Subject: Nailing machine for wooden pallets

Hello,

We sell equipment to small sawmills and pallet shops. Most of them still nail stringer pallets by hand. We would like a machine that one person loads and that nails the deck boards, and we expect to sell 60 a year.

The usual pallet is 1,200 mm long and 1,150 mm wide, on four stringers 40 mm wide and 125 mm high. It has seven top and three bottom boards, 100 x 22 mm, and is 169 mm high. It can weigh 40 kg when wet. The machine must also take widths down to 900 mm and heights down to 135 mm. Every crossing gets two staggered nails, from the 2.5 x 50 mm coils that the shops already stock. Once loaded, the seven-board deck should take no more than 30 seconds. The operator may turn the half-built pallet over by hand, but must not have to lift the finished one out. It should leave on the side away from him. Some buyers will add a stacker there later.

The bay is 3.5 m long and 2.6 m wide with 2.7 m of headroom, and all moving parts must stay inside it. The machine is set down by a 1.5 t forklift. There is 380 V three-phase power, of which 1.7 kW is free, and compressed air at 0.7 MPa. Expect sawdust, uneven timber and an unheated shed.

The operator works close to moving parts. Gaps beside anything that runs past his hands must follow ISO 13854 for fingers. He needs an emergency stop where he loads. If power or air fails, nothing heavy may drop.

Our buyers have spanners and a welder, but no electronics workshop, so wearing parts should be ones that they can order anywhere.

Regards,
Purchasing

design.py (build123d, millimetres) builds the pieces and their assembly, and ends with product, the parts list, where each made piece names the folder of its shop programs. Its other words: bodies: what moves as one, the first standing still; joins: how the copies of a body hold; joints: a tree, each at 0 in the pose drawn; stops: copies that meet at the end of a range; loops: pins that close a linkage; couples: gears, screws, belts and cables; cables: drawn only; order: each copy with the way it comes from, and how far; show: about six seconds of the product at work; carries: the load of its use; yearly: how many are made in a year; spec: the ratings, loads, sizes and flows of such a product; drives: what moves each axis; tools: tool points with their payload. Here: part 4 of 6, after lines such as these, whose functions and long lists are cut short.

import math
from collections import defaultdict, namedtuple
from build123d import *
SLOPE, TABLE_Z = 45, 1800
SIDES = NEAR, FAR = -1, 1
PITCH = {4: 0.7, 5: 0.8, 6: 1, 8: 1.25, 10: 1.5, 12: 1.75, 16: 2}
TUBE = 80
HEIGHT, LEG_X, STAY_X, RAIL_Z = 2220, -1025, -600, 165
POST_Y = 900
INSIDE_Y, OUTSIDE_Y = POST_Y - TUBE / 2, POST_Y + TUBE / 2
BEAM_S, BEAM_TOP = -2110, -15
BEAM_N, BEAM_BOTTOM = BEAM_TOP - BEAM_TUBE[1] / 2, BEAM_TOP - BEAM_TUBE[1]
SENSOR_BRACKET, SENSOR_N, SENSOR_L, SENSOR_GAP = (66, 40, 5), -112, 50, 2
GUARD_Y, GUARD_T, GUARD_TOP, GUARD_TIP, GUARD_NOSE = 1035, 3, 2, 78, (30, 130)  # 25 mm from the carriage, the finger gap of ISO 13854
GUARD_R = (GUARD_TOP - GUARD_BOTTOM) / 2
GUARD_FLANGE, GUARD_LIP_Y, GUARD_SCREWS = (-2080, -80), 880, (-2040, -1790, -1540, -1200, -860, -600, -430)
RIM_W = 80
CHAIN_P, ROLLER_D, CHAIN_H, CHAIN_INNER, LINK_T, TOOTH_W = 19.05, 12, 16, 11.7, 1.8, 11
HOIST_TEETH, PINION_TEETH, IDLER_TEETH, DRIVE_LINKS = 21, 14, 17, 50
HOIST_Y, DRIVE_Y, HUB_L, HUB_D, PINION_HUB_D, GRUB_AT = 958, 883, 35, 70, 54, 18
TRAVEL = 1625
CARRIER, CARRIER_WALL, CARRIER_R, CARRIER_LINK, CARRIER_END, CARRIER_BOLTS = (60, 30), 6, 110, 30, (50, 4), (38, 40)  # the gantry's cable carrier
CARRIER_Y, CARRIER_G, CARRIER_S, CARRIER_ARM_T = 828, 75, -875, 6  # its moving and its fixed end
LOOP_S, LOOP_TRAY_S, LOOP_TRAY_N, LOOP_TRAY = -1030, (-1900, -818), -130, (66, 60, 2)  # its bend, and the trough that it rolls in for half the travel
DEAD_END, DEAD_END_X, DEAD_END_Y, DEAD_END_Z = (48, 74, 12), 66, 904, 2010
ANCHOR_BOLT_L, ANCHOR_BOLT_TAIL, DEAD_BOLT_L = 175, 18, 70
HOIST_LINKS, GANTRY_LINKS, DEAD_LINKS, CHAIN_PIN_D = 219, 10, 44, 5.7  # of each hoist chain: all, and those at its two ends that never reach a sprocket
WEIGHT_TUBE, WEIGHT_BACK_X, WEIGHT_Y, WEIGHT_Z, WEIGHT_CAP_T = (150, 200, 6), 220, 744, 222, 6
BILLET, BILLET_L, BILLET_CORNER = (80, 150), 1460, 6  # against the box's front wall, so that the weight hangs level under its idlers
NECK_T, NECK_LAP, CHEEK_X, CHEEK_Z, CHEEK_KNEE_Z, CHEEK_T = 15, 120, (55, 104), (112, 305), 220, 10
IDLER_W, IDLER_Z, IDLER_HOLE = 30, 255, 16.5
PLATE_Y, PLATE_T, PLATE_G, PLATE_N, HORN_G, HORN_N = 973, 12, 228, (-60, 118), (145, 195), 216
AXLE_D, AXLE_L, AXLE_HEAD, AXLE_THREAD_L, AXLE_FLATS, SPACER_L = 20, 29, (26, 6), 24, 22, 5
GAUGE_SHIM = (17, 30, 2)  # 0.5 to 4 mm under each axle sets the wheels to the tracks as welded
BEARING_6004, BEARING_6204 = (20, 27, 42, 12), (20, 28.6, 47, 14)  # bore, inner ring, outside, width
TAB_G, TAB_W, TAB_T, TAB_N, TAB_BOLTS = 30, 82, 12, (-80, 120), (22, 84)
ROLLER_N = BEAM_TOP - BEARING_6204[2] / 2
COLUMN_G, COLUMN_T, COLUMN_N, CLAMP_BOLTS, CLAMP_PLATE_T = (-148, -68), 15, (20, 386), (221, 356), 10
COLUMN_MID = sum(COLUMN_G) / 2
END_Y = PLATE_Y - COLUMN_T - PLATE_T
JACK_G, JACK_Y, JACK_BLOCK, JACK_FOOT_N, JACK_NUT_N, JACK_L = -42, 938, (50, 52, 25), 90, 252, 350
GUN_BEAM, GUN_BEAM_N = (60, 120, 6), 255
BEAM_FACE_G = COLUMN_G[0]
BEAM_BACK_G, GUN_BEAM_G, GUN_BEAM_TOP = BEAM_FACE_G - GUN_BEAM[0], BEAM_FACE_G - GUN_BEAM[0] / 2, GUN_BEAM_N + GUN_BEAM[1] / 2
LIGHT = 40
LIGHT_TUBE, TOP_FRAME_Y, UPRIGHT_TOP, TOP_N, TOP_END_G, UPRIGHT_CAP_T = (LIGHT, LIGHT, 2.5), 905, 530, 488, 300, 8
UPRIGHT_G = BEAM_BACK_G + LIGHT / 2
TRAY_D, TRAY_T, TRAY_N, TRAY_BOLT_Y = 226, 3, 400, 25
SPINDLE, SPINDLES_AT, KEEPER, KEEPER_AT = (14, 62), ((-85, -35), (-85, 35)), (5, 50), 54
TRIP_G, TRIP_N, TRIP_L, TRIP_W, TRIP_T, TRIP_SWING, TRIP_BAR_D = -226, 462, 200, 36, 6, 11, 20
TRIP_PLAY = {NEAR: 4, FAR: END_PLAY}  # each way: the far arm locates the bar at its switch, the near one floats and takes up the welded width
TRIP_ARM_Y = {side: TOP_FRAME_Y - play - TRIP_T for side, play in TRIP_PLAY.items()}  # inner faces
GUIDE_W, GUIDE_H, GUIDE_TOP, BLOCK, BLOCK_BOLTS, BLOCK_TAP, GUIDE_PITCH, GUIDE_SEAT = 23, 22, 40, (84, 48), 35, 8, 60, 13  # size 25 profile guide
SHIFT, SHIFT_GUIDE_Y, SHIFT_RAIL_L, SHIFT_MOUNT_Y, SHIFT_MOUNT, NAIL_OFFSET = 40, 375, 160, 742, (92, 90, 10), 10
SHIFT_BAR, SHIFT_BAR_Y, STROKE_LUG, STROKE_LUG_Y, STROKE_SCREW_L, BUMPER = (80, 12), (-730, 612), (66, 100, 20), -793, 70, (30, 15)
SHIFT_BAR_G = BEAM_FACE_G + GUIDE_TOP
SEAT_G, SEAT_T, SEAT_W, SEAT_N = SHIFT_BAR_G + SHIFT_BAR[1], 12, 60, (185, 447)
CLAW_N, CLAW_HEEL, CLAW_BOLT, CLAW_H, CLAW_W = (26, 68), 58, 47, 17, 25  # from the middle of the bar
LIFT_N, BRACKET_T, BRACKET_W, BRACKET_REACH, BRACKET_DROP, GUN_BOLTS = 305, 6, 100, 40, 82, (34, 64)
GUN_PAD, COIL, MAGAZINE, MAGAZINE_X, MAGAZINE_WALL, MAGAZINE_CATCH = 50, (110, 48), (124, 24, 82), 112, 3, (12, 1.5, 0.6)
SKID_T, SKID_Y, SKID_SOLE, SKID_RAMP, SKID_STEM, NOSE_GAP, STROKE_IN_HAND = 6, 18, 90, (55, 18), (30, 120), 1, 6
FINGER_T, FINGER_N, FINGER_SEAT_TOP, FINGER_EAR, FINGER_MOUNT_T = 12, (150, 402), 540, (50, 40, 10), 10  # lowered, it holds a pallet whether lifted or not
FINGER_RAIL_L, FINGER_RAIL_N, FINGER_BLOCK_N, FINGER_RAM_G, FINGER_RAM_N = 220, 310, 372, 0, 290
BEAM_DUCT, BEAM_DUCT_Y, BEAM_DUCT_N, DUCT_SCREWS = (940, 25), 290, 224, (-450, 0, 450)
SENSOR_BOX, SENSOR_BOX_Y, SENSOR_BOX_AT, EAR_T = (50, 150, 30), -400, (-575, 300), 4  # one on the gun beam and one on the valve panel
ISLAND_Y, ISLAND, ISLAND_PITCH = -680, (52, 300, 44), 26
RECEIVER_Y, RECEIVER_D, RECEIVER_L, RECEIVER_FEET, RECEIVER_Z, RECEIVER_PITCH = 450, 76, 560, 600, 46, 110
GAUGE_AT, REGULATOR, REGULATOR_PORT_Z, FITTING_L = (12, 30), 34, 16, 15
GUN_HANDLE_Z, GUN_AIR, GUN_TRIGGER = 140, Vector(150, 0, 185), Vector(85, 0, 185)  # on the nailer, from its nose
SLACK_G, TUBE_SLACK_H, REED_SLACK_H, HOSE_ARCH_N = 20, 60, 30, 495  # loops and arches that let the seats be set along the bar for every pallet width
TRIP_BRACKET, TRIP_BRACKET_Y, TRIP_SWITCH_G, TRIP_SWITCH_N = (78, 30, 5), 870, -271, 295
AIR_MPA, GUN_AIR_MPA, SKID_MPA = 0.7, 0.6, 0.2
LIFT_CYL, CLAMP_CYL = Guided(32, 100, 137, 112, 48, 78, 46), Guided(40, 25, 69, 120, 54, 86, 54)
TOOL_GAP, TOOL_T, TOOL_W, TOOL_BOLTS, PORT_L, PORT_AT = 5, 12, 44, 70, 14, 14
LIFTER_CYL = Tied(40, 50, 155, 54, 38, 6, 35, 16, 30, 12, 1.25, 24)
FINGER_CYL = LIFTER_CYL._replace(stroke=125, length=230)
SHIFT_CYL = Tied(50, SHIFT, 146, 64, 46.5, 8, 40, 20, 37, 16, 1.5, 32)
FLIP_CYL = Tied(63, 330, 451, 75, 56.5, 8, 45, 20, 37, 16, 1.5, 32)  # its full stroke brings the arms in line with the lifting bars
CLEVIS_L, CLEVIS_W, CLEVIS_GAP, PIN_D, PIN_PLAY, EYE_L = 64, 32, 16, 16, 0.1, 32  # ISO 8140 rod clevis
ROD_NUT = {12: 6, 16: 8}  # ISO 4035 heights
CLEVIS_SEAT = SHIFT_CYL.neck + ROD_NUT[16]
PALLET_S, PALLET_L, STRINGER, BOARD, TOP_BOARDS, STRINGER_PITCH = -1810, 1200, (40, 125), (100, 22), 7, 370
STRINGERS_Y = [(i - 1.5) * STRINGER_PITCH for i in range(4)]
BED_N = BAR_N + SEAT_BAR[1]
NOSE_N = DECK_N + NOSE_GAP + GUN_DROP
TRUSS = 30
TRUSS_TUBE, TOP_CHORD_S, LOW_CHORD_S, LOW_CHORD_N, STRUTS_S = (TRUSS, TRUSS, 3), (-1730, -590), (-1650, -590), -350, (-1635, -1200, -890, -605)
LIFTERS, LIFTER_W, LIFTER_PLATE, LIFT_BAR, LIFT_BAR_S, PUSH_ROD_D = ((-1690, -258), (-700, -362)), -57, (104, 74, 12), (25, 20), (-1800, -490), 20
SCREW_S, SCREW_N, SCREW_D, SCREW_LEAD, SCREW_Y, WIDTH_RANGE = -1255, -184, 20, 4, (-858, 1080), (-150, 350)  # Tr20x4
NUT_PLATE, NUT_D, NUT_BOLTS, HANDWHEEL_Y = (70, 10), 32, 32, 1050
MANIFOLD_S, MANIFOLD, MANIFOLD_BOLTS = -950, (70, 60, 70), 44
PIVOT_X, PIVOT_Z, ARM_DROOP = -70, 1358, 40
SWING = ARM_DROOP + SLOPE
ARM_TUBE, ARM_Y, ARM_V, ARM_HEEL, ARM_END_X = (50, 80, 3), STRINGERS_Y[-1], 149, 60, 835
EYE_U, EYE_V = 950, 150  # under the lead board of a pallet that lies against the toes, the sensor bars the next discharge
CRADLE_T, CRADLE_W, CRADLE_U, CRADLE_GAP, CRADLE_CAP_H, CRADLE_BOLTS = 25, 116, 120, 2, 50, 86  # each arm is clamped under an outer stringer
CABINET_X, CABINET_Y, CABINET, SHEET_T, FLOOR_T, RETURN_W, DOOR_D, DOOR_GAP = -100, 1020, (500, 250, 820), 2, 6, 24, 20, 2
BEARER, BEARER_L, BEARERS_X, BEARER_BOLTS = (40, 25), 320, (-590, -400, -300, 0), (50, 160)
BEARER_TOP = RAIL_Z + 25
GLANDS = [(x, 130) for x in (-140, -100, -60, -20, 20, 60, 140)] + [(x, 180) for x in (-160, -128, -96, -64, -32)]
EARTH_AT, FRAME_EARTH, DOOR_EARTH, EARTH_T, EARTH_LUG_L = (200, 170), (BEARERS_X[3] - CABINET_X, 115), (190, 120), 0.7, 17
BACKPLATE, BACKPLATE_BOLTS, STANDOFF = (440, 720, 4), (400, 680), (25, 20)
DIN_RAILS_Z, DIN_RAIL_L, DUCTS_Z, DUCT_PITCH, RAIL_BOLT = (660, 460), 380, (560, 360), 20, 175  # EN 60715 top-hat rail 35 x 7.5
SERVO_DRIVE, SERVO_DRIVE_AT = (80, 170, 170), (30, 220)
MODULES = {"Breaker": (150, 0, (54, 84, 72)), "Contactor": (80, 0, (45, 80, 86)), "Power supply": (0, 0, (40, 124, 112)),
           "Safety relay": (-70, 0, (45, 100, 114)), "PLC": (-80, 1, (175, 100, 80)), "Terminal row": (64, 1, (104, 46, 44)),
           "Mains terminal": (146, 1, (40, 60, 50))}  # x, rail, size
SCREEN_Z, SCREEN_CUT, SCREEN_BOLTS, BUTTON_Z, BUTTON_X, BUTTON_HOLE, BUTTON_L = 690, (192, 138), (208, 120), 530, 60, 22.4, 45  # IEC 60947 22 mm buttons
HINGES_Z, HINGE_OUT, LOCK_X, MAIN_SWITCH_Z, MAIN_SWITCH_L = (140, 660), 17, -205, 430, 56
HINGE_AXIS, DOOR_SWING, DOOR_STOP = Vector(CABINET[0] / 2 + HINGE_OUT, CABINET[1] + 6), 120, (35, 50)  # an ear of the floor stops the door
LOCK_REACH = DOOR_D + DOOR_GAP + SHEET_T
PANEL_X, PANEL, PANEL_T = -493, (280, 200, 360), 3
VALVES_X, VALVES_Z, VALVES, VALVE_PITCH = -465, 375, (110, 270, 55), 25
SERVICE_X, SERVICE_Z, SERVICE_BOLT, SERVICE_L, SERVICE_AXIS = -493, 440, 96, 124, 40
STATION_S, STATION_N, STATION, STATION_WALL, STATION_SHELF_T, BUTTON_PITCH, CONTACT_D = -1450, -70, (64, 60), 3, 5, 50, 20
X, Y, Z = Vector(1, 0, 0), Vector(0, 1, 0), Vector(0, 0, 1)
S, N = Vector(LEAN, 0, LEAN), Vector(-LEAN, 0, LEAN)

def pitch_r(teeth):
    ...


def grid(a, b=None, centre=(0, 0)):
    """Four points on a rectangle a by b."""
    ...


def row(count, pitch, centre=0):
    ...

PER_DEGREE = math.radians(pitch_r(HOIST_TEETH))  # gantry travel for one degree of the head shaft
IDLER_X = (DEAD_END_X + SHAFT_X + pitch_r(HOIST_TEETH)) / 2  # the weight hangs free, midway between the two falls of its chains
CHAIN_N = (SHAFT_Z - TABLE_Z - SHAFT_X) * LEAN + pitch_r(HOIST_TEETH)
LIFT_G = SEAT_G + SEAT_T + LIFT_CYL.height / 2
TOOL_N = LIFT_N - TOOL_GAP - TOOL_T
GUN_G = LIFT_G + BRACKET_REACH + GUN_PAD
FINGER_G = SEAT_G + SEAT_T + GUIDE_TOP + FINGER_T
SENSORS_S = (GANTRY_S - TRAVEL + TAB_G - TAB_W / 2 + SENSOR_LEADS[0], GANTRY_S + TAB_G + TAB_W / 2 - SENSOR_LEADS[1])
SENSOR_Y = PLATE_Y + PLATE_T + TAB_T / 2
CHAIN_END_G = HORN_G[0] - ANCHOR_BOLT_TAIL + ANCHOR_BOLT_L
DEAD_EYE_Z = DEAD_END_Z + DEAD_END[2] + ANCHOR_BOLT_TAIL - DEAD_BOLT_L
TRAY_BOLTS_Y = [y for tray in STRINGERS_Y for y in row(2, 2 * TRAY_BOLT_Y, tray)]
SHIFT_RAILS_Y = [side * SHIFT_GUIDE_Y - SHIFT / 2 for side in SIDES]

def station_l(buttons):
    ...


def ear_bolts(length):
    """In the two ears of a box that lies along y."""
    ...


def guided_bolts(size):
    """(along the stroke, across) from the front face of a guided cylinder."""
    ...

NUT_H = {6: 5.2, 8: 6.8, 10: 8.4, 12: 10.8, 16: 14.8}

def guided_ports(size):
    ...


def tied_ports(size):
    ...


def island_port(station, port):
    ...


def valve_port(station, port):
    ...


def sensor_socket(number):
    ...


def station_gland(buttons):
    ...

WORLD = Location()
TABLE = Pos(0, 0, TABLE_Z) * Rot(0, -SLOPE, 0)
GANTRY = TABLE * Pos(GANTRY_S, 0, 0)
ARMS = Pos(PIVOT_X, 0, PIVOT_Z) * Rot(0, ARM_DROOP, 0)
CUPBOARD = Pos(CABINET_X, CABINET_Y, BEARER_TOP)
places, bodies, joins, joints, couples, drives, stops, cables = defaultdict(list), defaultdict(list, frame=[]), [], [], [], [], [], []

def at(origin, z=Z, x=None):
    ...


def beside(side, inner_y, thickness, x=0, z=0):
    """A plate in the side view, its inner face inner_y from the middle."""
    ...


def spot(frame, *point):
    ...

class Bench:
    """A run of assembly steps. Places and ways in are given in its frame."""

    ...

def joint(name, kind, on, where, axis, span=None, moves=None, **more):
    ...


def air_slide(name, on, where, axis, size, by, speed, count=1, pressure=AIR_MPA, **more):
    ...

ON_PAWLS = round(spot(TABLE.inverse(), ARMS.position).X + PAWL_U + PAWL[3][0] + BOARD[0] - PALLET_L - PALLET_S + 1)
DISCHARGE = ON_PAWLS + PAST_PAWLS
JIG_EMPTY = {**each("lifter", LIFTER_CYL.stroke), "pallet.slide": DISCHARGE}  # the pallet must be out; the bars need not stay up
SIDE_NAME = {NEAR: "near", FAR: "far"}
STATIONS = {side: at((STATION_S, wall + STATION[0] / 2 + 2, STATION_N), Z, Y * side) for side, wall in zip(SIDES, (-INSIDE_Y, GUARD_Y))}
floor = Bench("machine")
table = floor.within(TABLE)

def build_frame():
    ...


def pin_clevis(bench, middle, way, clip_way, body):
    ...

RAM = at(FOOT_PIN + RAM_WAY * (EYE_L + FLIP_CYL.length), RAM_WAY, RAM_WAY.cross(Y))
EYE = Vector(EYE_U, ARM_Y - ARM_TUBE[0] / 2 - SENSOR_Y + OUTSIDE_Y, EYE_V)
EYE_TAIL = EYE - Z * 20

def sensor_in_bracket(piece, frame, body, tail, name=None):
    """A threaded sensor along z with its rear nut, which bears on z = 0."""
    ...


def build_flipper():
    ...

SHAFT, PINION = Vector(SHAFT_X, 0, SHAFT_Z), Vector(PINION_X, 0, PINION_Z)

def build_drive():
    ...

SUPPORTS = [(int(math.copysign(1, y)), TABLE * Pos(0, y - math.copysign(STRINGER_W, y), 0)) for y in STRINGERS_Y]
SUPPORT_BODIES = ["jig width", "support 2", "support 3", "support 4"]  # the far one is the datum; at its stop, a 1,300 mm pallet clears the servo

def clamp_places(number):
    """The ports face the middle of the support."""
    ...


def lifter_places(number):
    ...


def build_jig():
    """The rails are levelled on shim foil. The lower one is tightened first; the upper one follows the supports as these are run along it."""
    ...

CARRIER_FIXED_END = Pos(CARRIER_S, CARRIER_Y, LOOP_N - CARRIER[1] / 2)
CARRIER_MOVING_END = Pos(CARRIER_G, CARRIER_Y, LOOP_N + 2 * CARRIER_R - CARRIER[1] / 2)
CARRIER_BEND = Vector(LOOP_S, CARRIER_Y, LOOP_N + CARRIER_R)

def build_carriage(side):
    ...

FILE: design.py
def build_gun_head():
    b = Bench("gun head", GANTRY, "gantry")
    beam = b.put("Gun beam", at((GUN_BEAM_G, 0, GUN_BEAM_N), Z, Y))
    b.put("Shift mount", at((BEAM_FACE_G, SHIFT_MOUNT_Y, GUN_BEAM_N), Y), X * 50, weld=beam)
    b.put("Stroke lug", at((BEAM_FACE_G, STROKE_LUG_Y, GUN_BEAM_N), -Y), X * 50, weld=beam)
    b.put("Trip bracket", at((BEAM_BACK_G, TRIP_BRACKET_Y, TRIP_SWITCH_N), Y, -X), -X * 50, weld=beam)
    tubes = []
    for side in SIDES:
        y = side * TOP_FRAME_Y
        upright = b.put("Upright", at((UPRIGHT_G, y, GUN_BEAM_TOP), Y * side, Z), Z * 50, weld=beam)
        b.put("Upright cap", Pos(UPRIGHT_G, y, UPRIGHT_TOP), Z * 30, weld=upright)
        b.put("Trip lug", at((BEAM_BACK_G, y, TRIP_N), Y * side, -X), -X * 30, weld=upright)
        tubes.append(b.put("Top tube", Pos(BEAM_BACK_G + LIGHT, y, TOP_N), X * 50, weld=upright))
        b.put("Tube cap", at((TOP_END_G, y, TOP_N), X), X * 30, weld=tubes[-1])
        b.put("End plate", beside(side, END_Y, PLATE_T), Y * side * 50, weld=beam)
        b.put("Jack block", Pos(COLUMN_G[1], side * JACK_Y, JACK_NUT_N), X * 50, weld=f"End plate-{len(tubes)}")
    tie = b.put("Tray tube", at((TOP_END_G - LIGHT / 2, 0, TOP_N), Z, Y), Z * 60, weld=tubes)
    b.several("Tray sleeve", [at((TOP_END_G - LIGHT, y, TOP_N), X) for y in TRAY_BOLTS_Y], X * 50, weld=tie)
    return b


SEATS_Y, FINGER_Y = [y + NAIL_OFFSET for y in STRINGERS_Y], NAIL_OFFSET
GUNS = [f"gun {number}" for number in (1, 2, 3, 4)]
FINGER_RAM = at((FINGER_RAM_G, FINGER_Y, FINGER_RAM_N), -Z, -Y)
SHIFT_RAM = at((SHIFT_BAR_G + SHIFT_BAR[1] / 2, SHIFT_MOUNT_Y + SHIFT_MOUNT[2], GUN_BEAM_N), -Y, Z)


def lift_place(y):
    return at((LIFT_G, y, LIFT_N), -Z)


def claw_to_bar(b, y):
    b.several("Seat claw", [at((SHIFT_BAR_G, y - edge * CLAW_W / 2, GUN_BEAM_N), Y * edge, Z * edge) for edge in SIDES], -X * 30)
    b.fasten("Hex bolt M8x40", at((SHIFT_BAR_G - CLAW_H, y, GUN_BEAM_N), -X, Z), [(n, 0) for n in row(2, 2 * CLAW_BOLT)])


def build_gun(y, body):
    """Its shoe is on the side toward the middle of the pallet."""
    b, nose = Bench(body, GANTRY, body), Pos(GUN_G, y, NOSE_N)
    bracket = b.put("Gun bracket", Pos(LIFT_G, y, TOOL_N))
    b.put("Gun shoe", at((GUN_G, y - math.copysign(SKID_Y, y) + SKID_T / 2, NOSE_N - NOSE_GAP), -Y), -X * 30, weld=bracket)
    nailer = Bench(f"nailer of {body}", GANTRY * nose, body)
    magazine = nailer.put("Nailer", Pos(0, 0, 0))
    nailer.put("Nail coil", Pos(MAGAZINE_X, 0, MAGAZINE[1] + MAGAZINE_WALL), -Y * MAGAZINE[0], rests=magazine)
    nailer.put("Magazine door", Pos(MAGAZINE_X, 0, 0), -Y * MAGAZINE[0], snap=magazine)
    b.mount(nailer, X * 30, Z * 150)
    b.fasten("Cap screw M8x20", at((GUN_G - GUN_PAD - BRACKET_T, y, TOOL_N), -X, -Z), [(n, 0) for n in GUN_BOLTS])
    return b


def build_finger():
    b, face, name = Bench("finger unit", GANTRY, "gun shift"), SEAT_G + SEAT_T, "drag finger"
    seat = b.put("Finger seat", at((SEAT_G, FINGER_Y, GUN_BEAM_N), X, Z))
    mount = Pos(FINGER_RAM.position + Z * FINGER_CYL.length)
    b.put("Finger mount", mount, X * 30, weld=seat)
    rail = at((face, FINGER_Y, FINGER_RAIL_N), X, Z)
    b.put("Finger rail", rail, X * 40)
    b.fasten("Cap screw M6x20", rail * Pos(0, 0, GUIDE_SEAT), [(n, 0) for n in row(4, GUIDE_PITCH)])
    b.put("Guide block", at((face, FINGER_Y, FINGER_BLOCK_N), X, Z), -Z * FINGER_RAIL_L, body=name)
    f, below_ear = Bench(name, GANTRY, name), FINGER_CYL.neck + ROD_NUT[12] + FINGER_EAR[2]
    blade = f.put("Drag finger", at((FINGER_G - FINGER_T, FINGER_Y, FINGER_BLOCK_N), X, Z))
    f.put("Finger ear", Pos(FINGER_G, FINGER_Y, FINGER_RAM_N - below_ear), X * 30, weld=blade)
    b.mount(f, X * 80)
    b.fasten("Sunk screw M6x18", at((FINGER_G, FINGER_Y, FINGER_BLOCK_N), X), grid(BLOCK_BOLTS), body=name)
    r = Bench("finger ram", GANTRY, name)
    ram = r.unit({"Finger cylinder": "gun shift", "Finger piston": name}, FINGER_RAM)
    r.put("Rod nut", FINGER_RAM * Pos(0, 0, FINGER_CYL.neck), -Z * 40)
    b.mount(r, X * 80)
    b.fasten("Cap screw M6x20", mount * Pos(0, 0, FINGER_MOUNT_T), grid(FINGER_CYL.bolts))
    b.put("Rod nut", FINGER_RAM * Pos(0, 0, below_ear), -Z * 20, body=name)
    air_slide(name, "gun shift", spot(GANTRY, face + GUIDE_H, FINGER_Y, FINGER_BLOCK_N), -N, FINGER_CYL, ram, 330, pressure=GUN_AIR_MPA)
    return b


def build_gun_row():
    b = Bench("gun row", GANTRY, "gun shift")
    b.put("Shift bar", at((SHIFT_BAR_G, 0, GUN_BEAM_N), X, Y))
    b.put("Shift bumper", at((SHIFT_RAM.position.X, SHIFT_BAR_Y[0], GUN_BEAM_N), -Y), -Y * 20)
    for y, body in zip(SEATS_Y, GUNS):
        b.put("Gun seat", at((SEAT_G, y, GUN_BEAM_N), X, Z), X * 30)
        claw_to_bar(b, y)
        ram = b.unit({"Gun cylinder": "gun shift", "Gun slide": body}, lift_place(y), X * 60)
        b.fasten("Cap screw M6x60", at((LIFT_G + LIFT_CYL.height / 2, y, LIFT_N), X, -Z), guided_bolts(LIFT_CYL))
        b.mount(build_gun(y, body), X * 80)
        b.fasten("Cap screw M6x16", at((LIFT_G, y, TOOL_N - BRACKET_T), -Z), [(0, a) for a in row(2, TOOL_BOLTS)], body=body)
        air_slide(body, "gun shift", spot(GANTRY, LIFT_G, y, LIFT_N), -N, LIFT_CYL, ram, 330, pressure=SKID_MPA)
    b.mount(build_finger(), X * 300)
    claw_to_bar(b, FINGER_Y)
    return b


TRAY_G = TOP_END_G - LIGHT
GUN_VALVES = Pos(GUN_BEAM_G, ISLAND_Y, GUN_BEAM_TOP)
TRIP_SWITCH_TAIL = Vector(TRIP_SWITCH_G, TRIP_ARM_Y[FAR] - SENSOR_GAP - SENSOR_L, TRIP_SWITCH_N)
REGULATOR_SEAT = Pos(UPRIGHT_G, -TOP_FRAME_Y, UPRIGHT_TOP + UPRIGHT_CAP_T)
RECEIVER = Pos(GUN_BEAM_G, RECEIVER_Y, GUN_BEAM_TOP)
GUN_SENSORS = Pos(GUN_BEAM_G, SENSOR_BOX_Y, GUN_BEAM_TOP)


def build_gantry():
    b = Bench("gantry", GANTRY, "gantry")
    b.mount(build_gun_head())
    for side in SIDES:
        out = Y * side
        b.mount(build_carriage(side), -Z * 280)
        b.put("Clamp plate", beside(side, PLATE_Y, CLAMP_PLATE_T), out * 30)
        b.fasten("Hex bolt M12x40", at((COLUMN_MID, side * (PLATE_Y + CLAMP_PLATE_T), 0), out, Z), [(n, 0) for n in CLAMP_BOLTS], washer=12)
        seat = JACK_NUT_N + JACK_BLOCK[2]
        b.put("Nut M16", Pos(JACK_G, side * JACK_Y, seat), Z * (JACK_FOOT_N + JACK_L + 2 - seat), out * 80)

    for side, y in zip(SIDES, SHIFT_RAILS_Y):
        rail = at((BEAM_FACE_G, y, GUN_BEAM_N), X)
        b.put("Shift rail", rail, X * 40)
        b.fasten("Cap screw M6x20", rail * Pos(0, 0, GUIDE_SEAT), [(a, 0) for a in row(3, GUIDE_PITCH)])
        b.put("Guide block", at((BEAM_FACE_G, side * SHIFT_GUIDE_Y, GUN_BEAM_N), X), Y * SHIFT_RAIL_L, X * 60, body="gun shift")
    ram = b.unit({"Shift cylinder": "gantry", "Shift piston": "gun shift"}, SHIFT_RAM, Y * 20, X * 120)
    b.fasten("Cap screw M8x25", SHIFT_RAM * Pos(0, 0, SHIFT_MOUNT[2]), grid(SHIFT_CYL.bolts), travel=90, then=[X * 450])
    b.put("Clevis nut", SHIFT_RAM * Pos(0, 0, SHIFT_CYL.neck), -Y * 40, body="gun shift")
    b.put("Rod clevis", SHIFT_RAM * Pos(0, 0, CLEVIS_SEAT), -Y * 40, body="gun shift")
    b.mount(build_gun_row(), -Y * 45, X * 150, -Z * 650)
    b.fasten("Sunk screw M6x18", at((SEAT_G, 0, GUN_BEAM_N), X), [hole for side in SIDES for hole in grid(BLOCK_BOLTS, centre=(side * SHIFT_GUIDE_Y, 0))], body="gun shift")
    pin_clevis(b, spot(SHIFT_RAM, 0, 0, CLEVIS_SEAT + CLEVIS_L), X, Z, "gun shift")

    # The stroke screw is set to 20 mm, which keeps both rows of nails on a 40 mm stringer; backed out, it frees all 40 mm.
    nut_y, head_y = STROKE_LUG_Y - STROKE_LUG[2], SHIFT_BAR_Y[0] - BUMPER[1] - 2 * NAIL_OFFSET - STROKE_SCREW_L
    nut_seat, head = (at((SHIFT_RAM.position.X, y, GUN_BEAM_N), -Y) for y in (nut_y, head_y))
    s = Bench("stroke screw", GANTRY, "gantry")
    pair = [s.put(f"Hex bolt M12x{STROKE_SCREW_L}", head, body="stroke screw"), s.put("Nut M12", nut_seat, Y * STROKE_SCREW_L)]
    b.mount(s, -Y * 55, X * 200)
    turns = [360 * mm / PITCH[12] for mm in (head_y - nut_y + NUT_H[12], SHIFT - 2 * NAIL_OFFSET)]
    joint("stroke screw", "screw", "gantry", spot(GANTRY, head.position), -Y, turns, pitch=PITCH[12], holds_by=pair)  # its lock nut is eased first
    air_slide("gun shift", "gantry", spot(GANTRY, SHIFT_RAM.position), -Y, SHIFT_CYL, ram, 200, pressure=GUN_AIR_MPA, after={"stroke screw": turns[1]})

    for y in STRINGERS_Y:
        tray = at((TRAY_G, y, TRAY_N), X, Z)
        front, bolts = tray * at((0, 0, -TRAY_T), -Z), [(TOP_N - TRAY_N, a) for a in row(2, 2 * TRAY_BOLT_Y)]
        b.put("Coil tray", tray * Pos(0, 0, -TRAY_T), Z * 250)
        b.fasten("Hex bolt M8x55", front, bolts)
        b.fasten("Lock nut M8", tray * Pos(0, 0, LIGHT), bolts, travel=20)
        b.fasten("Button screw M8x16", front, SPINDLES_AT)
        for foot in SPINDLES_AT:
            spindle = b.put("Coil spindle", tray * Pos(foot), X * 80)
            b.put("Keeper pin", tray * Pos(foot) * at((-SPINDLE[0] / 2, 0, KEEPER_AT), X), Z * 20, press=spindle)

    b.put("Gun valves", GUN_VALVES, Z * 80)
    b.fasten("Cap screw M6x12", GUN_VALVES * Pos(0, 0, 6), [(0, y) for y in row(2, ISLAND[1] + 16)])
    b.put("Gauge", GUN_VALVES * at((GAUGE_AT[0], -ISLAND[1] / 2, GAUGE_AT[1]), -Y), -Y * 12, Z * 80)
    b.put("Sensor box", GUN_SENSORS, Z * 80)
    b.fasten("Button screw M6x10", GUN_SENSORS * Pos(0, 0, EAR_T), ear_bolts(SENSOR_BOX[1]))
    duct = at((BEAM_BACK_G, BEAM_DUCT_Y, BEAM_DUCT_N), -X)
    b.put("Beam duct", duct, -X * 40)
    b.fasten("Button screw M4x8", duct * Pos(0, 0, 2), [(y, 0) for y in DUCT_SCREWS], travel=40)
    b.put("Receiver", RECEIVER, Z * 80)
    b.fasten("Cap screw M6x12", RECEIVER * Pos(0, 0, 6), [(0, y) for y in row(2, RECEIVER_FEET)])
    b.put("Regulator", REGULATOR_SEAT, Z * 20)
    for way in (X, Y):
        b.put("Push-in fitting", REGULATOR_SEAT * at(way * REGULATOR / 2 + Z * REGULATOR_PORT_Z, way), way * 20)
    b.mount(sensor_in_bracket("Trip switch", GANTRY * at((TRIP_SWITCH_G, TRIP_BRACKET_Y, TRIP_SWITCH_N), Y), "gantry", TRIP_SWITCH_TAIL.Y - TRIP_BRACKET_Y), -Y * 40)
    b.put("Sensor nut", at((TRIP_SWITCH_G, TRIP_BRACKET_Y + TRIP_BRACKET[2], TRIP_SWITCH_N), Y), Y * 30)

    t = Bench("trip bar", GANTRY * Pos(TRIP_G, 0, TRIP_N) * Rot(0, TRIP_SWING, 0), "trip bar")
    t.put("Trip bar", at((0, 0, -TRIP_L), Z, Y))
    for side in SIDES:
        t.put("Trip arm", beside(side, TRIP_ARM_Y[side], TRIP_T), Y * side * 30)
        t.fasten("Cap screw M8x20", at((0, side * (TRIP_ARM_Y[side] + TRIP_T), -TRIP_L), Y * side))
    b.mount(t, -X * 80)
    for side, bush, screw in ((NEAR, "Long trip bush", "Cap screw M8x25"), (FAR, "Trip bush", "Cap screw M8x20")):
        lug = at((TRIP_G, side * TOP_FRAME_Y, TRIP_N), -Y * side)
        b.put(bush, lug, -Y * side * 30)
        b.fasten(screw, lug * Pos(0, 0, TRIP_T + 2 * TRIP_PLAY[side]), washer=8)
    joint("trip bar", "hinge", "gantry", t.frame.position, -Y, [0, TRIP_SWING])
    stops.extend([{"joint": "trip bar", "at": 0, "between": ["Trip arm-1", "Upright-1"]}, {"joint": "trip bar", "at": TRIP_SWING, "between": ["Trip arm-1", "Gun beam-1"]}])

    on_track = floor.within(GANTRY, "gantry")
    on_track.mount(b, Z * 40, -X * 300, Z * 500)
    for side in SIDES:
        name, out = f"{SIDE_NAME[side]} hold-down roller", Y * side
        r, seat = Bench(name, GANTRY, "gantry"), at((TAB_G, side * (PLATE_Y + PLATE_T), ROLLER_N), out)
        shoulder = seat * Pos(0, 0, -GAUGE_SHIM[2])
        r.put("Axle", shoulder)
        r.unit({"Roller outer": name, "Roller inner": "gantry"}, shoulder * Pos(0, 0, -AXLE_L), out * 60)
        r.put("Roller sleeve", shoulder * Pos(0, 0, BEARING_6204[3] - AXLE_L), out * 50)
        r.put("Gauge shim", shoulder, out * 40)
        r.put("Roller tab", beside(side, PLATE_Y + PLATE_T, TAB_T, TAB_G), out * 30)
        r.fasten("Thin nut M16", seat * Pos(0, 0, TAB_T), travel=20)
        on_track.mount(r, out * 80)
        on_track.fasten("Hex bolt M10x25", at((TAB_G, side * (PLATE_Y + PLATE_T + TAB_T), 0), out, Z), [(n, 0) for n in TAB_BOLTS], washer=10)
        joint(name, "hinge", "gantry", spot(GANTRY, seat.position), Y)
    stops.extend({"joint": "gantry", "at": end, "between": ["Side plate-1", f"Buffer-{number}"]} for number, end in enumerate((-TRAVEL, 0), 1))

    bolts = [(CARRIER_BOLTS[0], y) for y in row(2, CARRIER_BOLTS[1])]
    for bench, end, under in ((table, CARRIER_FIXED_END, LOOP_TRAY[2]), (on_track, CARRIER_MOVING_END, CARRIER_ARM_T)):
        bench.put("Carrier end", end, Z * 40)
        bench.fasten("Cap screw M6x20", end * Pos(0, 0, CARRIER_END[1]), bolts)
        bench.fasten("Lock nut M6", end * at((0, 0, -under), -Z), bolts, travel=16)
    table.put("Cable carrier", at(CARRIER_BEND, -Y), Z * 100, body="carrier bend")
    joint("carrier bend", "slide", "frame", spot(TABLE, (LOOP_S + CARRIER_S) / 2, CARRIER_Y, CARRIER_FIXED_END.position.Z), S, lifts_off=True)  # it rolls
    couples.append({"follows": "carrier bend", "drive": "gantry", "ratio": 0.5, "cable": True})


DEAD_EYE = Vector(DEAD_END_X, 0, DEAD_EYE_Z)
DEAD_FALL = (Vector(IDLER_X - pitch_r(IDLER_TEETH), 0, IDLER_Z) - DEAD_EYE).normalized()


def build_counterweight():
    b, (w, h, wall) = Bench("counterweight", body="counterweight"), WEIGHT_TUBE
    x = WEIGHT_BACK_X - w / 2
    box = b.put("Weight box", at((x, -WEIGHT_Y, WEIGHT_Z), Z, Y))
    b.put("Weight billet", at((x - w / 2 + wall + BILLET[0] / 2, 0, WEIGHT_Z - h / 2 + wall + BILLET[1] / 2), Z, Y), Y * 2 * WEIGHT_Y, weld=box)
    for side in SIDES:
        out = Y * side
        b.put("Weight cap", beside(side, WEIGHT_Y, WEIGHT_CAP_T, x, WEIGHT_Z), out * 30, weld=box)
        neck = b.put("Weight neck", at((WEIGHT_BACK_X + (side == NEAR) * NECK_T, side * (WEIGHT_Y - NECK_LAP), sum(CHEEK_Z) / 2), X * side, out), X * 30, weld=box)
        for y in row(2, IDLER_W + CHEEK_T, HOIST_Y - CHEEK_T / 2):
            b.put("Weight cheek", beside(side, y, CHEEK_T, IDLER_X, IDLER_Z), -X * 150, weld=neck)
    for side in SIDES:
        name, middle = f"{SIDE_NAME[side]} idler", at((IDLER_X, side * HOIST_Y, IDLER_Z), Y * side)
        b.unit({"Idler": name, "Idler race": "counterweight"}, middle, Z * 120)
        b.fasten("Hex bolt M16x75", middle * Pos(0, 0, IDLER_W / 2 + CHEEK_T))
        b.fasten("Lock nut M16", middle * at((0, 0, -IDLER_W / 2 - CHEEK_T), -Z), travel=30)
        joint(name, "hinge", "counterweight", middle.position, Y)
    floor.mount(b, X * 300)
    joint("counterweight", "cord", "frame", SHAFT + Vector(pitch_r(HOIST_TEETH), -HOIST_Y, 0), -Z)  # the near one of its two chains
    for side in SIDES:
        a = Bench(f"{SIDE_NAME[side]} dead end", Pos(DEAD_END_X, side * HOIST_Y, 0))
        a.put("Dead-end anchor", at((0, 0, DEAD_EYE_Z), -Z))
        a.put("Nut M12", at((0, 0, DEAD_END_Z), -Z), Z * 50)
        floor.mount(a, -Z * 50)
        floor.put("Nut M12", a.frame * Pos(0, 0, DEAD_END_Z + DEAD_END[2]), Z * (ANCHOR_BOLT_TAIL + 1), Y * side * 50)
        # The weight is propped while each chain is reeved; the anchors' nuts then square the gantry.
        chain = [floor.copy("Hoist chain", at(DEAD_EYE + Y * side * HOIST_Y, Y, DEAD_FALL)),
                 floor.copy("Hoist chain end", GANTRY * at((CHAIN_END_G, side * HOIST_Y, CHAIN_N), Y), "gantry")]
        floor.steps.append({"put": chain, "in_place": "wound"})


SENSOR_TAIL = TAB_N[0] - SENSOR_GAP - SENSOR_L


def build_guards():
    for s, end in zip(SENSORS_S, ("lower", "home")):
        b = sensor_in_bracket("Proximity switch", TABLE * Pos(s, SENSOR_Y, SENSOR_N), "frame", SENSOR_TAIL - SENSOR_N, f"{end} switch")
        table.put("Sensor nut", Pos(s, SENSOR_Y, SENSOR_N + SENSOR_BRACKET[2]), Y * 40)
        table.mount(b, -Z * 40)
    for side in SIDES:
        b, out = Bench(f"{SIDE_NAME[side]} guard", TABLE), Y * side
        sheet = b.put(f"{SIDE_NAME[side].title()} guard", at((BEAM_S, side * GUARD_Y, 0), -out, X * side))
        b.put("Guard rim", at((BEAM_S, side * (GUARD_Y - GUARD_T - RIM_W / 2), GUARD_TOP - GUARD_R), Y), -out * 30, weld=sheet)
        if side == FAR:
            b.put("Station shelf", STATIONS[FAR] * Pos(0, 0, -STATION_SHELF_T), out * 30, weld=sheet)
        table.mount(b, out * 200)
        table.fasten("Button screw M6x10", at((0, side * POST_Y, BEAM_BOTTOM - GUARD_T), -Z), [(s, 0) for s in GUARD_SCREWS])
    hub = at((SCREW_S, HANDWHEEL_Y, SCREW_N), Y, Z)
    table.put("Handwheel", hub, Y * 50, body="handwheel")
    table.fasten("Set screw M8x12", hub * at((SCREW_D / 2 + 10, 0, 12), X), body="handwheel")


def build_stations():
    for side, box, buttons in ((NEAR, "Stop box", ["Stop button"]), (FAR, "Station box", ["Stop button", "Start button", "Clamp button"])):
        table.put(box, STATIONS[side], Z * 100)
        table.fasten("Button screw M6x10", STATIONS[side] * Pos(0, 0, EAR_T), ear_bolts(station_l(len(buttons))))
        for button, y in zip(buttons, row(len(buttons), BUTTON_PITCH)):
            table.put(button, STATIONS[side] * Pos(0, y, STATION[1]), Z * 60)


MOUNT_Y = SHEET_T + STANDOFF[1] + BACKPLATE[2]
DOOR_Y = CABINET[1] + DOOR_GAP + DOOR_D
DOOR_EARTH_SEAT = at((DOOR_EARTH[0], DOOR_Y - SHEET_T - STANDOFF[1], DOOR_EARTH[1]), -Y)
JIG_VALVES = at((VALVES_X, CABINET_Y, VALVES_Z), -Y)
SERVICE = at((SERVICE_X, CABINET_Y + PANEL_T, SERVICE_Z), Y)
JIG_SENSORS = at((SENSOR_BOX_AT[0], CABINET_Y, SENSOR_BOX_AT[1]), -Y)


def earth_point(bench, seat, length):
    for layer, piece in enumerate(("Tooth washer", "Earth lug", f"Button screw M6x{length}")):
        bench.fasten(piece, seat * Pos(0, 0, layer * EARTH_T), travel=20)


def bolt_to_panel(bench, piece, seat, way, ear_t, bolts):
    bench.put(piece, seat, way)
    bench.fasten("Cap screw M6x20", seat * Pos(0, 0, ear_t), bolts)
    bench.fasten("Lock nut M6", seat * at((0, 0, -PANEL_T), -Z), bolts, travel=16)


def build_cabinet():
    b, (_, depth, h) = Bench("cabinet", CUPBOARD), CABINET
    front = lambda y, x=0, z=0: at((x, y, z), Y)
    shell = b.put("Cabinet shell", front(0, z=(h + FLOOR_T - SHEET_T) / 2))
    for x, z in grid(*BACKPLATE_BOLTS, (0, h / 2)):
        b.put("Standoff", front(SHEET_T, x, z), Y * depth, weld=shell)
    bottom = b.put("Cabinet floor", Pos(0, 0, 0), -Z * 30, weld=shell)
    roof = b.put("Cabinet roof", Pos(0, 0, h - SHEET_T), Z * 30, weld=shell)
    for z, wall in ((FLOOR_T + RETURN_W / 2, bottom), (h - SHEET_T - RETURN_W / 2, roof)):
        b.put("Cabinet sill", front(depth - SHEET_T, z=z), Y * 30, weld=wall)
    hinges = [Pos(HINGE_AXIS + Z * z) for z in HINGES_Z]
    for hinge in hinges:
        b.put("Hinge pin half", hinge, X * 30, weld=shell)
    floor.mount(b, Y * 300)
    b = floor.within(CUPBOARD)
    b.fasten("Button screw M8x16", Pos(0, 0, FLOOR_T), [(x - CABINET_X, y) for x in BEARERS_X[2:] for y in BEARER_BOLTS], travel=50, then=[Y * depth])
    earth_point(b, Pos(*EARTH_AT, FLOOR_T), 8)
    earth_point(b, Pos(*FRAME_EARTH, FLOOR_T), 16)
    b.several("Gland", [at((x, y, 0), -Z) for x, y in GLANDS], -Z * 20)

    p, ends = Bench("control plate", CUPBOARD), [(x, 0) for x in row(2, 2 * RAIL_BOLT)]
    p.put("Backplate", front(MOUNT_Y - BACKPLATE[2], z=h / 2))
    for piece, heights, seat in (("DIN rail", DIN_RAILS_Z, 1), ("Wiring duct", DUCTS_Z, 2)):
        for z in heights:
            p.put(piece, front(MOUNT_Y, z=z), Y * 60)
            p.fasten("Button screw M4x6", front(MOUNT_Y + seat, z=z), ends)
    for name, (x, rail, _) in MODULES.items():
        p.put(name, front(MOUNT_Y, x, DIN_RAILS_Z[rail]), Y * 130, snap=f"DIN rail-{rail + 1}")
    p.put("Servo drive", front(MOUNT_Y, *SERVO_DRIVE_AT), Y * 60)
    p.fasten("Button screw M4x8", front(MOUNT_Y + 4, *SERVO_DRIVE_AT), [(0, z) for z in row(2, SERVO_DRIVE[1] + 16)])
    b.mount(p, Y * depth)
    b.fasten("Button screw M6x12", front(MOUNT_Y, z=h / 2), grid(*BACKPLATE_BOLTS))

    d = Bench("door", CUPBOARD, "door")
    inside = lambda x, z: at((x, DOOR_Y - SHEET_T, z), -Y)
    door = d.put("Cabinet door", at((0, DOOR_Y, h / 2), -Y, -X))
    for hinge in hinges:
        d.put("Hinge eye half", hinge, X * 30, weld=door)
    d.put("Standoff", inside(*DOOR_EARTH), -Y * 30, weld=door)
    d.put("Door gasket", inside(0, h / 2), -Y * 30, glue=door)
    earth_point(d, DOOR_EARTH_SEAT, 10)
    d.put("Touch screen", front(DOOR_Y, z=SCREEN_Z), Y * 50)
    d.fasten("Button screw M4x8", inside(0, SCREEN_Z), grid(*SCREEN_BOLTS))
    for piece, x, z in (("Stop button", -BUTTON_X, BUTTON_Z), ("Start button", BUTTON_X, BUTTON_Z), ("Main switch", 0, MAIN_SWITCH_Z)):
        d.put(piece, front(DOOR_Y, x, z), Y * 60)
        d.fasten("Ring nut", inside(x, z), travel=BUTTON_L)
    d.put("Main switch block", front(DOOR_Y, 0, MAIN_SWITCH_Z), -Y * 30, snap="Main switch-1")
    lock = front(DOOR_Y, LOCK_X, h / 2)
    d.unit({"Lock housing": "door", "Lock plug": "door lock"}, lock, Y * 50)
    d.fasten("Ring nut", inside(LOCK_X, h / 2), travel=BUTTON_L)
    cam = lock * at((0, 0, -LOCK_REACH), -Z)
    d.put("Lock cam", cam, -Y * 30, body="door lock")
    d.fasten("Button screw M4x10", cam * Pos(0, 0, 4), body="door lock")
    b.mount(d, Z * 34, X * 9, Y * 100)
    joint("door", "hinge", "frame", spot(CUPBOARD, hinges[0].position), -Z, [0, DOOR_SWING], after={"door lock": 90}, holds_by="hand", lifts_off=True)
    stops.append({"joint": "door", "at": DOOR_SWING, "between": [door, bottom]})
    joint("door lock", "hinge", "door", spot(CUPBOARD, LOCK_X, DOOR_Y, h / 2), Y, holds_by=["Lock plug-1", "Lock housing-1"])

    v = Bench("valve panel")
    v.put("Valve panel", at((PANEL_X, CABINET_Y, BEARER_TOP), Y, Z))
    bolt_to_panel(v, "Sensor box", JIG_SENSORS, -Y * 60, EAR_T, ear_bolts(SENSOR_BOX[1]))
    floor.mount(v, Z * 40, Y * 400)
    floor.fasten("Button screw M8x16", Pos(0, CABINET_Y, BEARER_TOP + PANEL_T), [(x, y) for x in BEARERS_X[:2] for y in BEARER_BOLTS])
    bolt_to_panel(floor, "Jig valves", JIG_VALVES, -Y * 150, 8, ear_bolts(VALVES[1]))
    bolt_to_panel(floor, "Service unit", SERVICE, Y * 220, 8, [(x, 0) for x in row(2, 2 * SERVICE_BOLT)])


def load_pallet():
    """It lies second side up. The operator turns the half-built pallet by hand after its first side; only the finished one is lifted and discharged."""
    table.put("Pallet", Pos(PALLET_S, 0, BED_N), Z * 300, body="pallet")
    joint("pallet", "turn-slide", "lifter 4", ARMS.position - N * LIFTER_CYL.stroke - S * ON_PAWLS, S, {"slide": [0, DISCHARGE], "turn": [0, SWING]},
          about=Y, lifts_off=True, comes_out=True, after={**JIG_EMPTY, "pallet.slide": ON_PAWLS, "head shaft": -TRAVEL / 2 / PER_DEGREE})

for build in (build_frame, build_flipper, build_drive, build_jig, build_gantry, build_counterweight, build_guards, build_stations, build_cabinet, load_pallet):
    build()


# ---------------------------------------------------------------- chains, air tubes and cables

BLUE_TUBE, CLEAR_TUBE, CABLE, RED_WIRE, BLUE_WIRE, EARTH_WIRE = "#173f9c plastic", "#d5d9dc plastic", "black rubber", "red plastic", "blue plastic", "#8fae22 plastic"
CABLE_DROP = 92  # under the cabinet's floor


def on(body, frame, *points):
    return [(body, spot(frame, point)) for point in points]


def rounded(corners, radius):
    """The way along straights between corners (body, point), which it rounds at that radius."""
    legs = [b - a for (_, a), (_, b) in zip(corners, corners[1:])]
    wanted = [0, *(radius * math.tan(math.radians(a.get_angle(b)) / 2) for a, b in zip(legs, legs[1:])), 0]
    room = [min(1, 0.96 * leg.length / (a + b)) for leg, a, b in zip(legs, wanted, wanted[1:])]
    through = [[*corners[0], legs[0].normalized()]]
    for i, (body, point) in enumerate(corners[1:-1]):
        reach, before, after = wanted[i + 1] * min(room[i:i + 2]), legs[i].normalized(), legs[i + 1].normalized()
        through += [[body, point - before * reach, before], [body, point + after * reach, after]]
    return [*through, [*corners[-1], legs[-1].normalized()]]


def run(d, finish, corners, radius=None):
    cables.append({"d": d, "finish": finish, "through": rounded(corners, radius or 5 * d)})


def reeve_hoist_chains():
    """12B-1 roller chain from the gantry over the head sprocket and round the weight's idler to the post head."""
    head, idler = pitch_r(HOIST_TEETH), pitch_r(IDLER_TEETH)
    live_end, dead_end = (links * CHAIN_P + ROLLER_D / 2 for links in (GANTRY_LINKS, DEAD_LINKS))
    for side in SIDES:
        y = side * HOIST_Y
        top, low = SHAFT + Y * y, Vector(IDLER_X, y, IDLER_Z)
        over = [["frame", top + Z.rotate(Axis.Y, a) * head, X.rotate(Axis.Y, a)] for a in (-SLOPE, 0, 45, 90)]
        under = [["counterweight", low + Z.rotate(Axis.Y, a) * idler, X.rotate(Axis.Y, a)] for a in (90, 135, 180, 225, 270)]
        through = [["gantry", spot(GANTRY, CHAIN_END_G + live_end, y, CHAIN_N), S], *over, *under, ["frame", DEAD_EYE + Y * y + DEAD_FALL * dead_end, -DEAD_FALL]]
        cables.append({"d": CHAIN_H, "finish": "blackened steel", "through": through})


def to_valve(station, port):
    end = spot(JIG_VALVES, valve_port(station, port))
    return [("frame", end - Y * 130), ("frame", end)]


def to_jig_sensors(socket):
    end = spot(JIG_SENSORS, sensor_socket(socket))
    return [("frame", end - Y * 130), ("frame", end)]


def pipe_support(number):
    """Blue 8 mm tube from each cylinder along the lower chord to the distributor, and in hanging loops on to the valves."""
    (k, frame), body = SUPPORTS[number - 1], SUPPORT_BODIES[number - 1]
    lower_face, upper_face = row(2, MANIFOLD[0], MANIFOLD_S)
    lanes = [LOW_CHORD_N - TRUSS / 2 - drop for drop in (10, 26, 42, 58)]
    for place, lane in zip(clamp_places(number)[::-1], lanes):
        for port, w in zip(guided_ports(CLAMP_CYL), (7, 21)):
            start, clear = spot(place, port), spot(place, port + Y * 45)
            run(8, BLUE_TUBE, on(body, frame, start, clear, (clear.X, clear.Y, lane), (clear.X + 25, k * w, lane), (lower_face, k * w, lane)))
    for place, face in zip(lifter_places(number), (lower_face, upper_face)):
        for port, lane in zip(tied_ports(LIFTER_CYL), lanes[::2]):
            start, clear, level = (spot(place, port + X * reach) for reach in (0, 35, 135))
            run(8, BLUE_TUBE, on(body, frame, start, clear, (level.X, -k * 21, lane), (face, -k * 21, lane)), 60)
    for line, w in enumerate(row(4, 14)):
        drop = spot(frame, lower_face - 85 - 12 * line, w, lanes[3])
        valve = to_valve(2 * number - 1 + line // 2, line % 2)
        sag = valve[0][1].Z - 10 * line
        hanging = [(body, drop), (body, Vector(drop.X, drop.Y, sag + 90)), ("frame", Vector(valve[0][1].X - 30, (drop.Y + 2 * 770) / 3, sag))]
        run(8, BLUE_TUBE, on(body, frame, (lower_face, w, lanes[3])) + hanging + valve, 220)
    (s, n), box, w = LIFTERS[1], to_jig_sensors(15 + number), k * (LIFTER_W + 20)
    reed, drop = Vector(s - LIFTER_CYL.bore / 2 - 3, k * LIFTER_W, n - 50), spot(frame, lower_face - 150, w, lanes[2])
    hanging = [(body, drop), (body, Vector(drop.X, drop.Y, box[0][1].Z + 90)), ("frame", Vector(box[0][1].X, (drop.Y + 2 * 770) / 3, box[0][1].Z))]
    run(5, CABLE, on(body, frame, reed, reed - X * 60, (upper_face, w, lanes[2])) + hanging + box[1:], 150)  # the support's four reed leads as one


def pipe_flipper():
    for number, port in enumerate(tied_ports(FLIP_CYL)):
        start, x, z = spot(RAM, port), 14 * number - 10, RAIL_Z + TUBE / 2 + 8 + 10 * number
        valve = to_valve(0, number)
        run(8, BLUE_TUBE, [("flipper cylinder", start), *on("frame", WORLD, (x, start.Y, start.Z), (x, start.Y, z), (x, 700, z), (valve[0][1].X, 700, valve[0][1].Z)), valve[1]])
    reed, box, x, z = spot(RAM, FLIP_CYL.bore / 2 + 3, 0, 50 - FLIP_CYL.length), to_jig_sensors(12), -24, RAIL_Z + TUBE / 2 + 4
    run(4, CABLE, [("flipper cylinder", reed), *on("frame", WORLD, (x, reed.Y, reed.Z), (x, reed.Y, z), (x, 820, z), (box[0][1].X, 820, z)), *box])
    y, box = ARM_Y - ARM_TUBE[0] / 2 + 8, to_jig_sensors(11)
    under = ARM_V - ARM_TUBE[1] / 2 - 3
    along_arm = on("flipper", ARMS, EYE_TAIL, (EYE_U, EYE.Y, under), (EYE_U - 40, y, under), (CRADLE_U + 20, y, under), (60, y + 40, 0), (40, y + 140, 0))
    run(4, CABLE, along_arm + on("frame", WORLD, (PIVOT_X + 20, 830, PIVOT_Z - 70), (-34, INSIDE_Y - 4, 1200), (-34, INSIDE_Y - 4, z), (box[0][1].X + 60, INSIDE_Y - 4, z)) + box)


def pipe_gantry():
    """6 mm tube from the gun valves in a bundle along the beam; 12 mm hose in arches from the receiver to the guns."""
    lanes = iter([(BEAM_FACE_G + 7 * (i % 4), GUN_BEAM_TOP + 80 + 7 * (i // 4)) for i in range(16)])

    def slack(g, y, n, seat_y, height):
        """A lead runs on past y and back, by as much as its seat moves toward the datum for the narrowest pallet."""
        turn = y + WIDTH_RANGE[1] * (SEATS_Y[-1] - seat_y) / (SEATS_Y[-1] - SEATS_Y[0]) / 2
        return [(g, turn, n), (g + SLACK_G, turn, n + height), (g + SLACK_G, y, n + height)] if turn > y else [(g, y, n)]

    def from_valve(station, port, y, seat_y=SEATS_Y[-1]):
        start, (g, n) = spot(GUN_VALVES, island_port(station, port)), next(lanes)
        return on("gantry", GANTRY, start, (start.X, start.Y, n), (g, start.Y + 40, n), *slack(g, y, n, seat_y, TUBE_SLACK_H))

    rams = [(lift_place(y), guided_ports(LIFT_CYL), (0, -LIFT_CYL.width / 2, -100)) for y in SEATS_Y] + [(FINGER_RAM, tied_ports(FINGER_CYL), (-FINGER_CYL.bore / 2 - 3, 0, -115))]
    for station, (place, ports, reed) in enumerate(rams):
        for port, offset in enumerate(ports):
            end = spot(place, offset)
            run(6, CLEAR_TUBE, from_valve(station, port, end.Y - 50, place.position.Y) + on("gun shift", GANTRY, end - Y * 50, end))
        socket, end, g = spot(GUN_SENSORS, sensor_socket(10 + 2 * station)), spot(place, reed), BEAM_FACE_G + 12
        along = on("gantry", GANTRY, socket, socket + Z * 20, (g, socket.Y, socket.Z + 20), *slack(g, end.Y + 30, socket.Z + 20, place.position.Y, REED_SLACK_H))
        run(3, CABLE, along + on("gun shift", GANTRY, end + Y * 30, end))
    for port, offset in enumerate(tied_ports(SHIFT_CYL)):
        end = spot(SHIFT_RAM, offset)
        lane = from_valve(9, port, end.Y - 60)
        run(6, CLEAR_TUBE, lane + on("gantry", GANTRY, end + Z * 100, end))
    for station, y, body, outlet in zip(range(5, 9), SEATS_Y, GUNS, row(4, RECEIVER_PITCH)):
        gun, top = GANTRY * Pos(GUN_G, y, NOSE_N), spot(RECEIVER, 0, outlet, RECEIVER_Z + RECEIVER_D / 2 + 10)
        run(6, CLEAR_TUBE, from_valve(station, 0, y + 68, y) + on("gun shift", GANTRY, (GUN_G + 60, y + 68, 410)) + on(body, gun, GUN_TRIGGER + Z * 60, GUN_TRIGGER))
        arch, crown = on("gantry", GANTRY, top, (top.X, top.Y, HOSE_ARCH_N), (LIFT_G - 70, y + 84, HOSE_ARCH_N)), HOSE_ARCH_N - NOSE_N
        run(12, CLEAR_TUBE, arch + on(body, gun, (GUN_AIR.X - 80, 84, crown), (GUN_AIR.X, 0, crown), GUN_AIR))
    regulator, mouth = spot(REGULATOR_SEAT, 0, 0, REGULATOR_PORT_Z), REGULATOR / 2 + FITTING_L
    tank, base = spot(RECEIVER, 0, -RECEIVER_L / 2 - 8, RECEIVER_Z), spot(GUN_VALVES, -14, 9 - ISLAND[1] / 2, ISLAND[2])
    run(8, CLEAR_TUBE, on("gantry", GANTRY, tank, tank - Y * 80, (BEAM_BACK_G - 15, -450, 450), regulator + Y * 160, regulator + Y * mouth), 150)
    run(8, CLEAR_TUBE, on("gantry", GANTRY, regulator + X * mouth, regulator + X * 75, (UPRIGHT_G + 75, base.Y, regulator.Z), (base.X, base.Y, regulator.Z - 50), base))


def gland(number):
    """From under the cabinet up through a gland."""
    return on("frame", CUPBOARD, (*GLANDS[number], -CABLE_DROP), (*GLANDS[number], 40))


def to_module(number, name):
    (_, rail, (_, h, _)), x = MODULES[name], DUCT_PITCH * round(GLANDS[number][0] / DUCT_PITCH)
    return gland(number) + on("frame", CUPBOARD, (x, MOUNT_Y + 24, 200), (x, MOUNT_Y + 24, DIN_RAILS_Z[rail] - h / 2))


def to_relay(number, terminal, level):
    """Up in front of the ducts, to the safety relay's upper (1) or lower (-1) terminals."""
    (centre, rail, (w, h, depth)), (x, y) = MODULES["Safety relay"], GLANDS[number]
    end = Vector(row(3, w / 3, centre)[terminal], MOUNT_Y + 0.7 * depth, DIN_RAILS_Z[rail] + 0.39 * h * level)
    return gland(number) + on("frame", CUPBOARD, (x, y - 16, DUCTS_Z[1]), (end.X, y - 16, end.Z), end)


def down_far_post(number, x):
    """Down the far post's inner face and under the side rail."""
    y, gland_x, z = INSIDE_Y - 8, CABINET_X + GLANDS[number][0], BEARER_TOP - CABLE_DROP
    return on("frame", WORLD, (x, y, 1200), (x, y, 330), (min(gland_x, x - 70), y, 230), (min(gland_x, x - 70), y, z), (min(gland_x, x - 70), 1000, z))[: 4 + (gland_x > x - 70)]


def along_far_rail(number, x, z):
    """Down the far leg's outer face and along the side rail."""
    y = OUTSIDE_Y + 5
    return on("frame", WORLD, (x, y, 400), (x, y, z), (CABINET_X + GLANDS[number][0], y, z))


def round_carrier(lane):
    """Through the cable carrier's bend, from its upper run to its lower one."""
    return [["carrier bend", spot(TABLE, CARRIER_BEND + Y * lane + Z.rotate(Axis.Y, -a) * CARRIER_R), -S.rotate(Axis.Y, -a)] for a in range(0, 181, 45)]


def carried(d, finish, lane, on_gantry, on_frame):
    """From corners on the gantry through the cable carrier to corners on the frame."""
    moving = on("gantry", GANTRY * CARRIER_MOVING_END, (100, lane, CARRIER[1] / 2), (0, lane, CARRIER[1] / 2))
    fixed = on("frame", TABLE * CARRIER_FIXED_END, (0, lane, CARRIER[1] / 2))
    cables.append({"d": d, "finish": finish, "through": rounded(on_gantry + moving, 4 * d) + round_carrier(lane) + rounded(fixed + on_frame, 5 * d)})


def wire_station(side, buttons):
    """Runs the cores from button to button, and gives the last button's terminal and the gland."""
    entry, ys = station_gland(buttons), row(buttons, BUTTON_PITCH)
    for y, next_y in zip(ys, ys[1:]):
        ends = [spot(TABLE * STATIONS[side], 0, end, entry.Z) for end in (y + CONTACT_D / 2, next_y - CONTACT_D / 2)]
        cables.append({"d": 4, "finish": CABLE, "through": [["frame", end, -S * side] for end in ends]})
    return spot(STATIONS[side], Vector(0, ys[-1], entry.Z) + X.rotate(Axis.Z, 45) * CONTACT_D / 2), spot(STATIONS[side], entry)
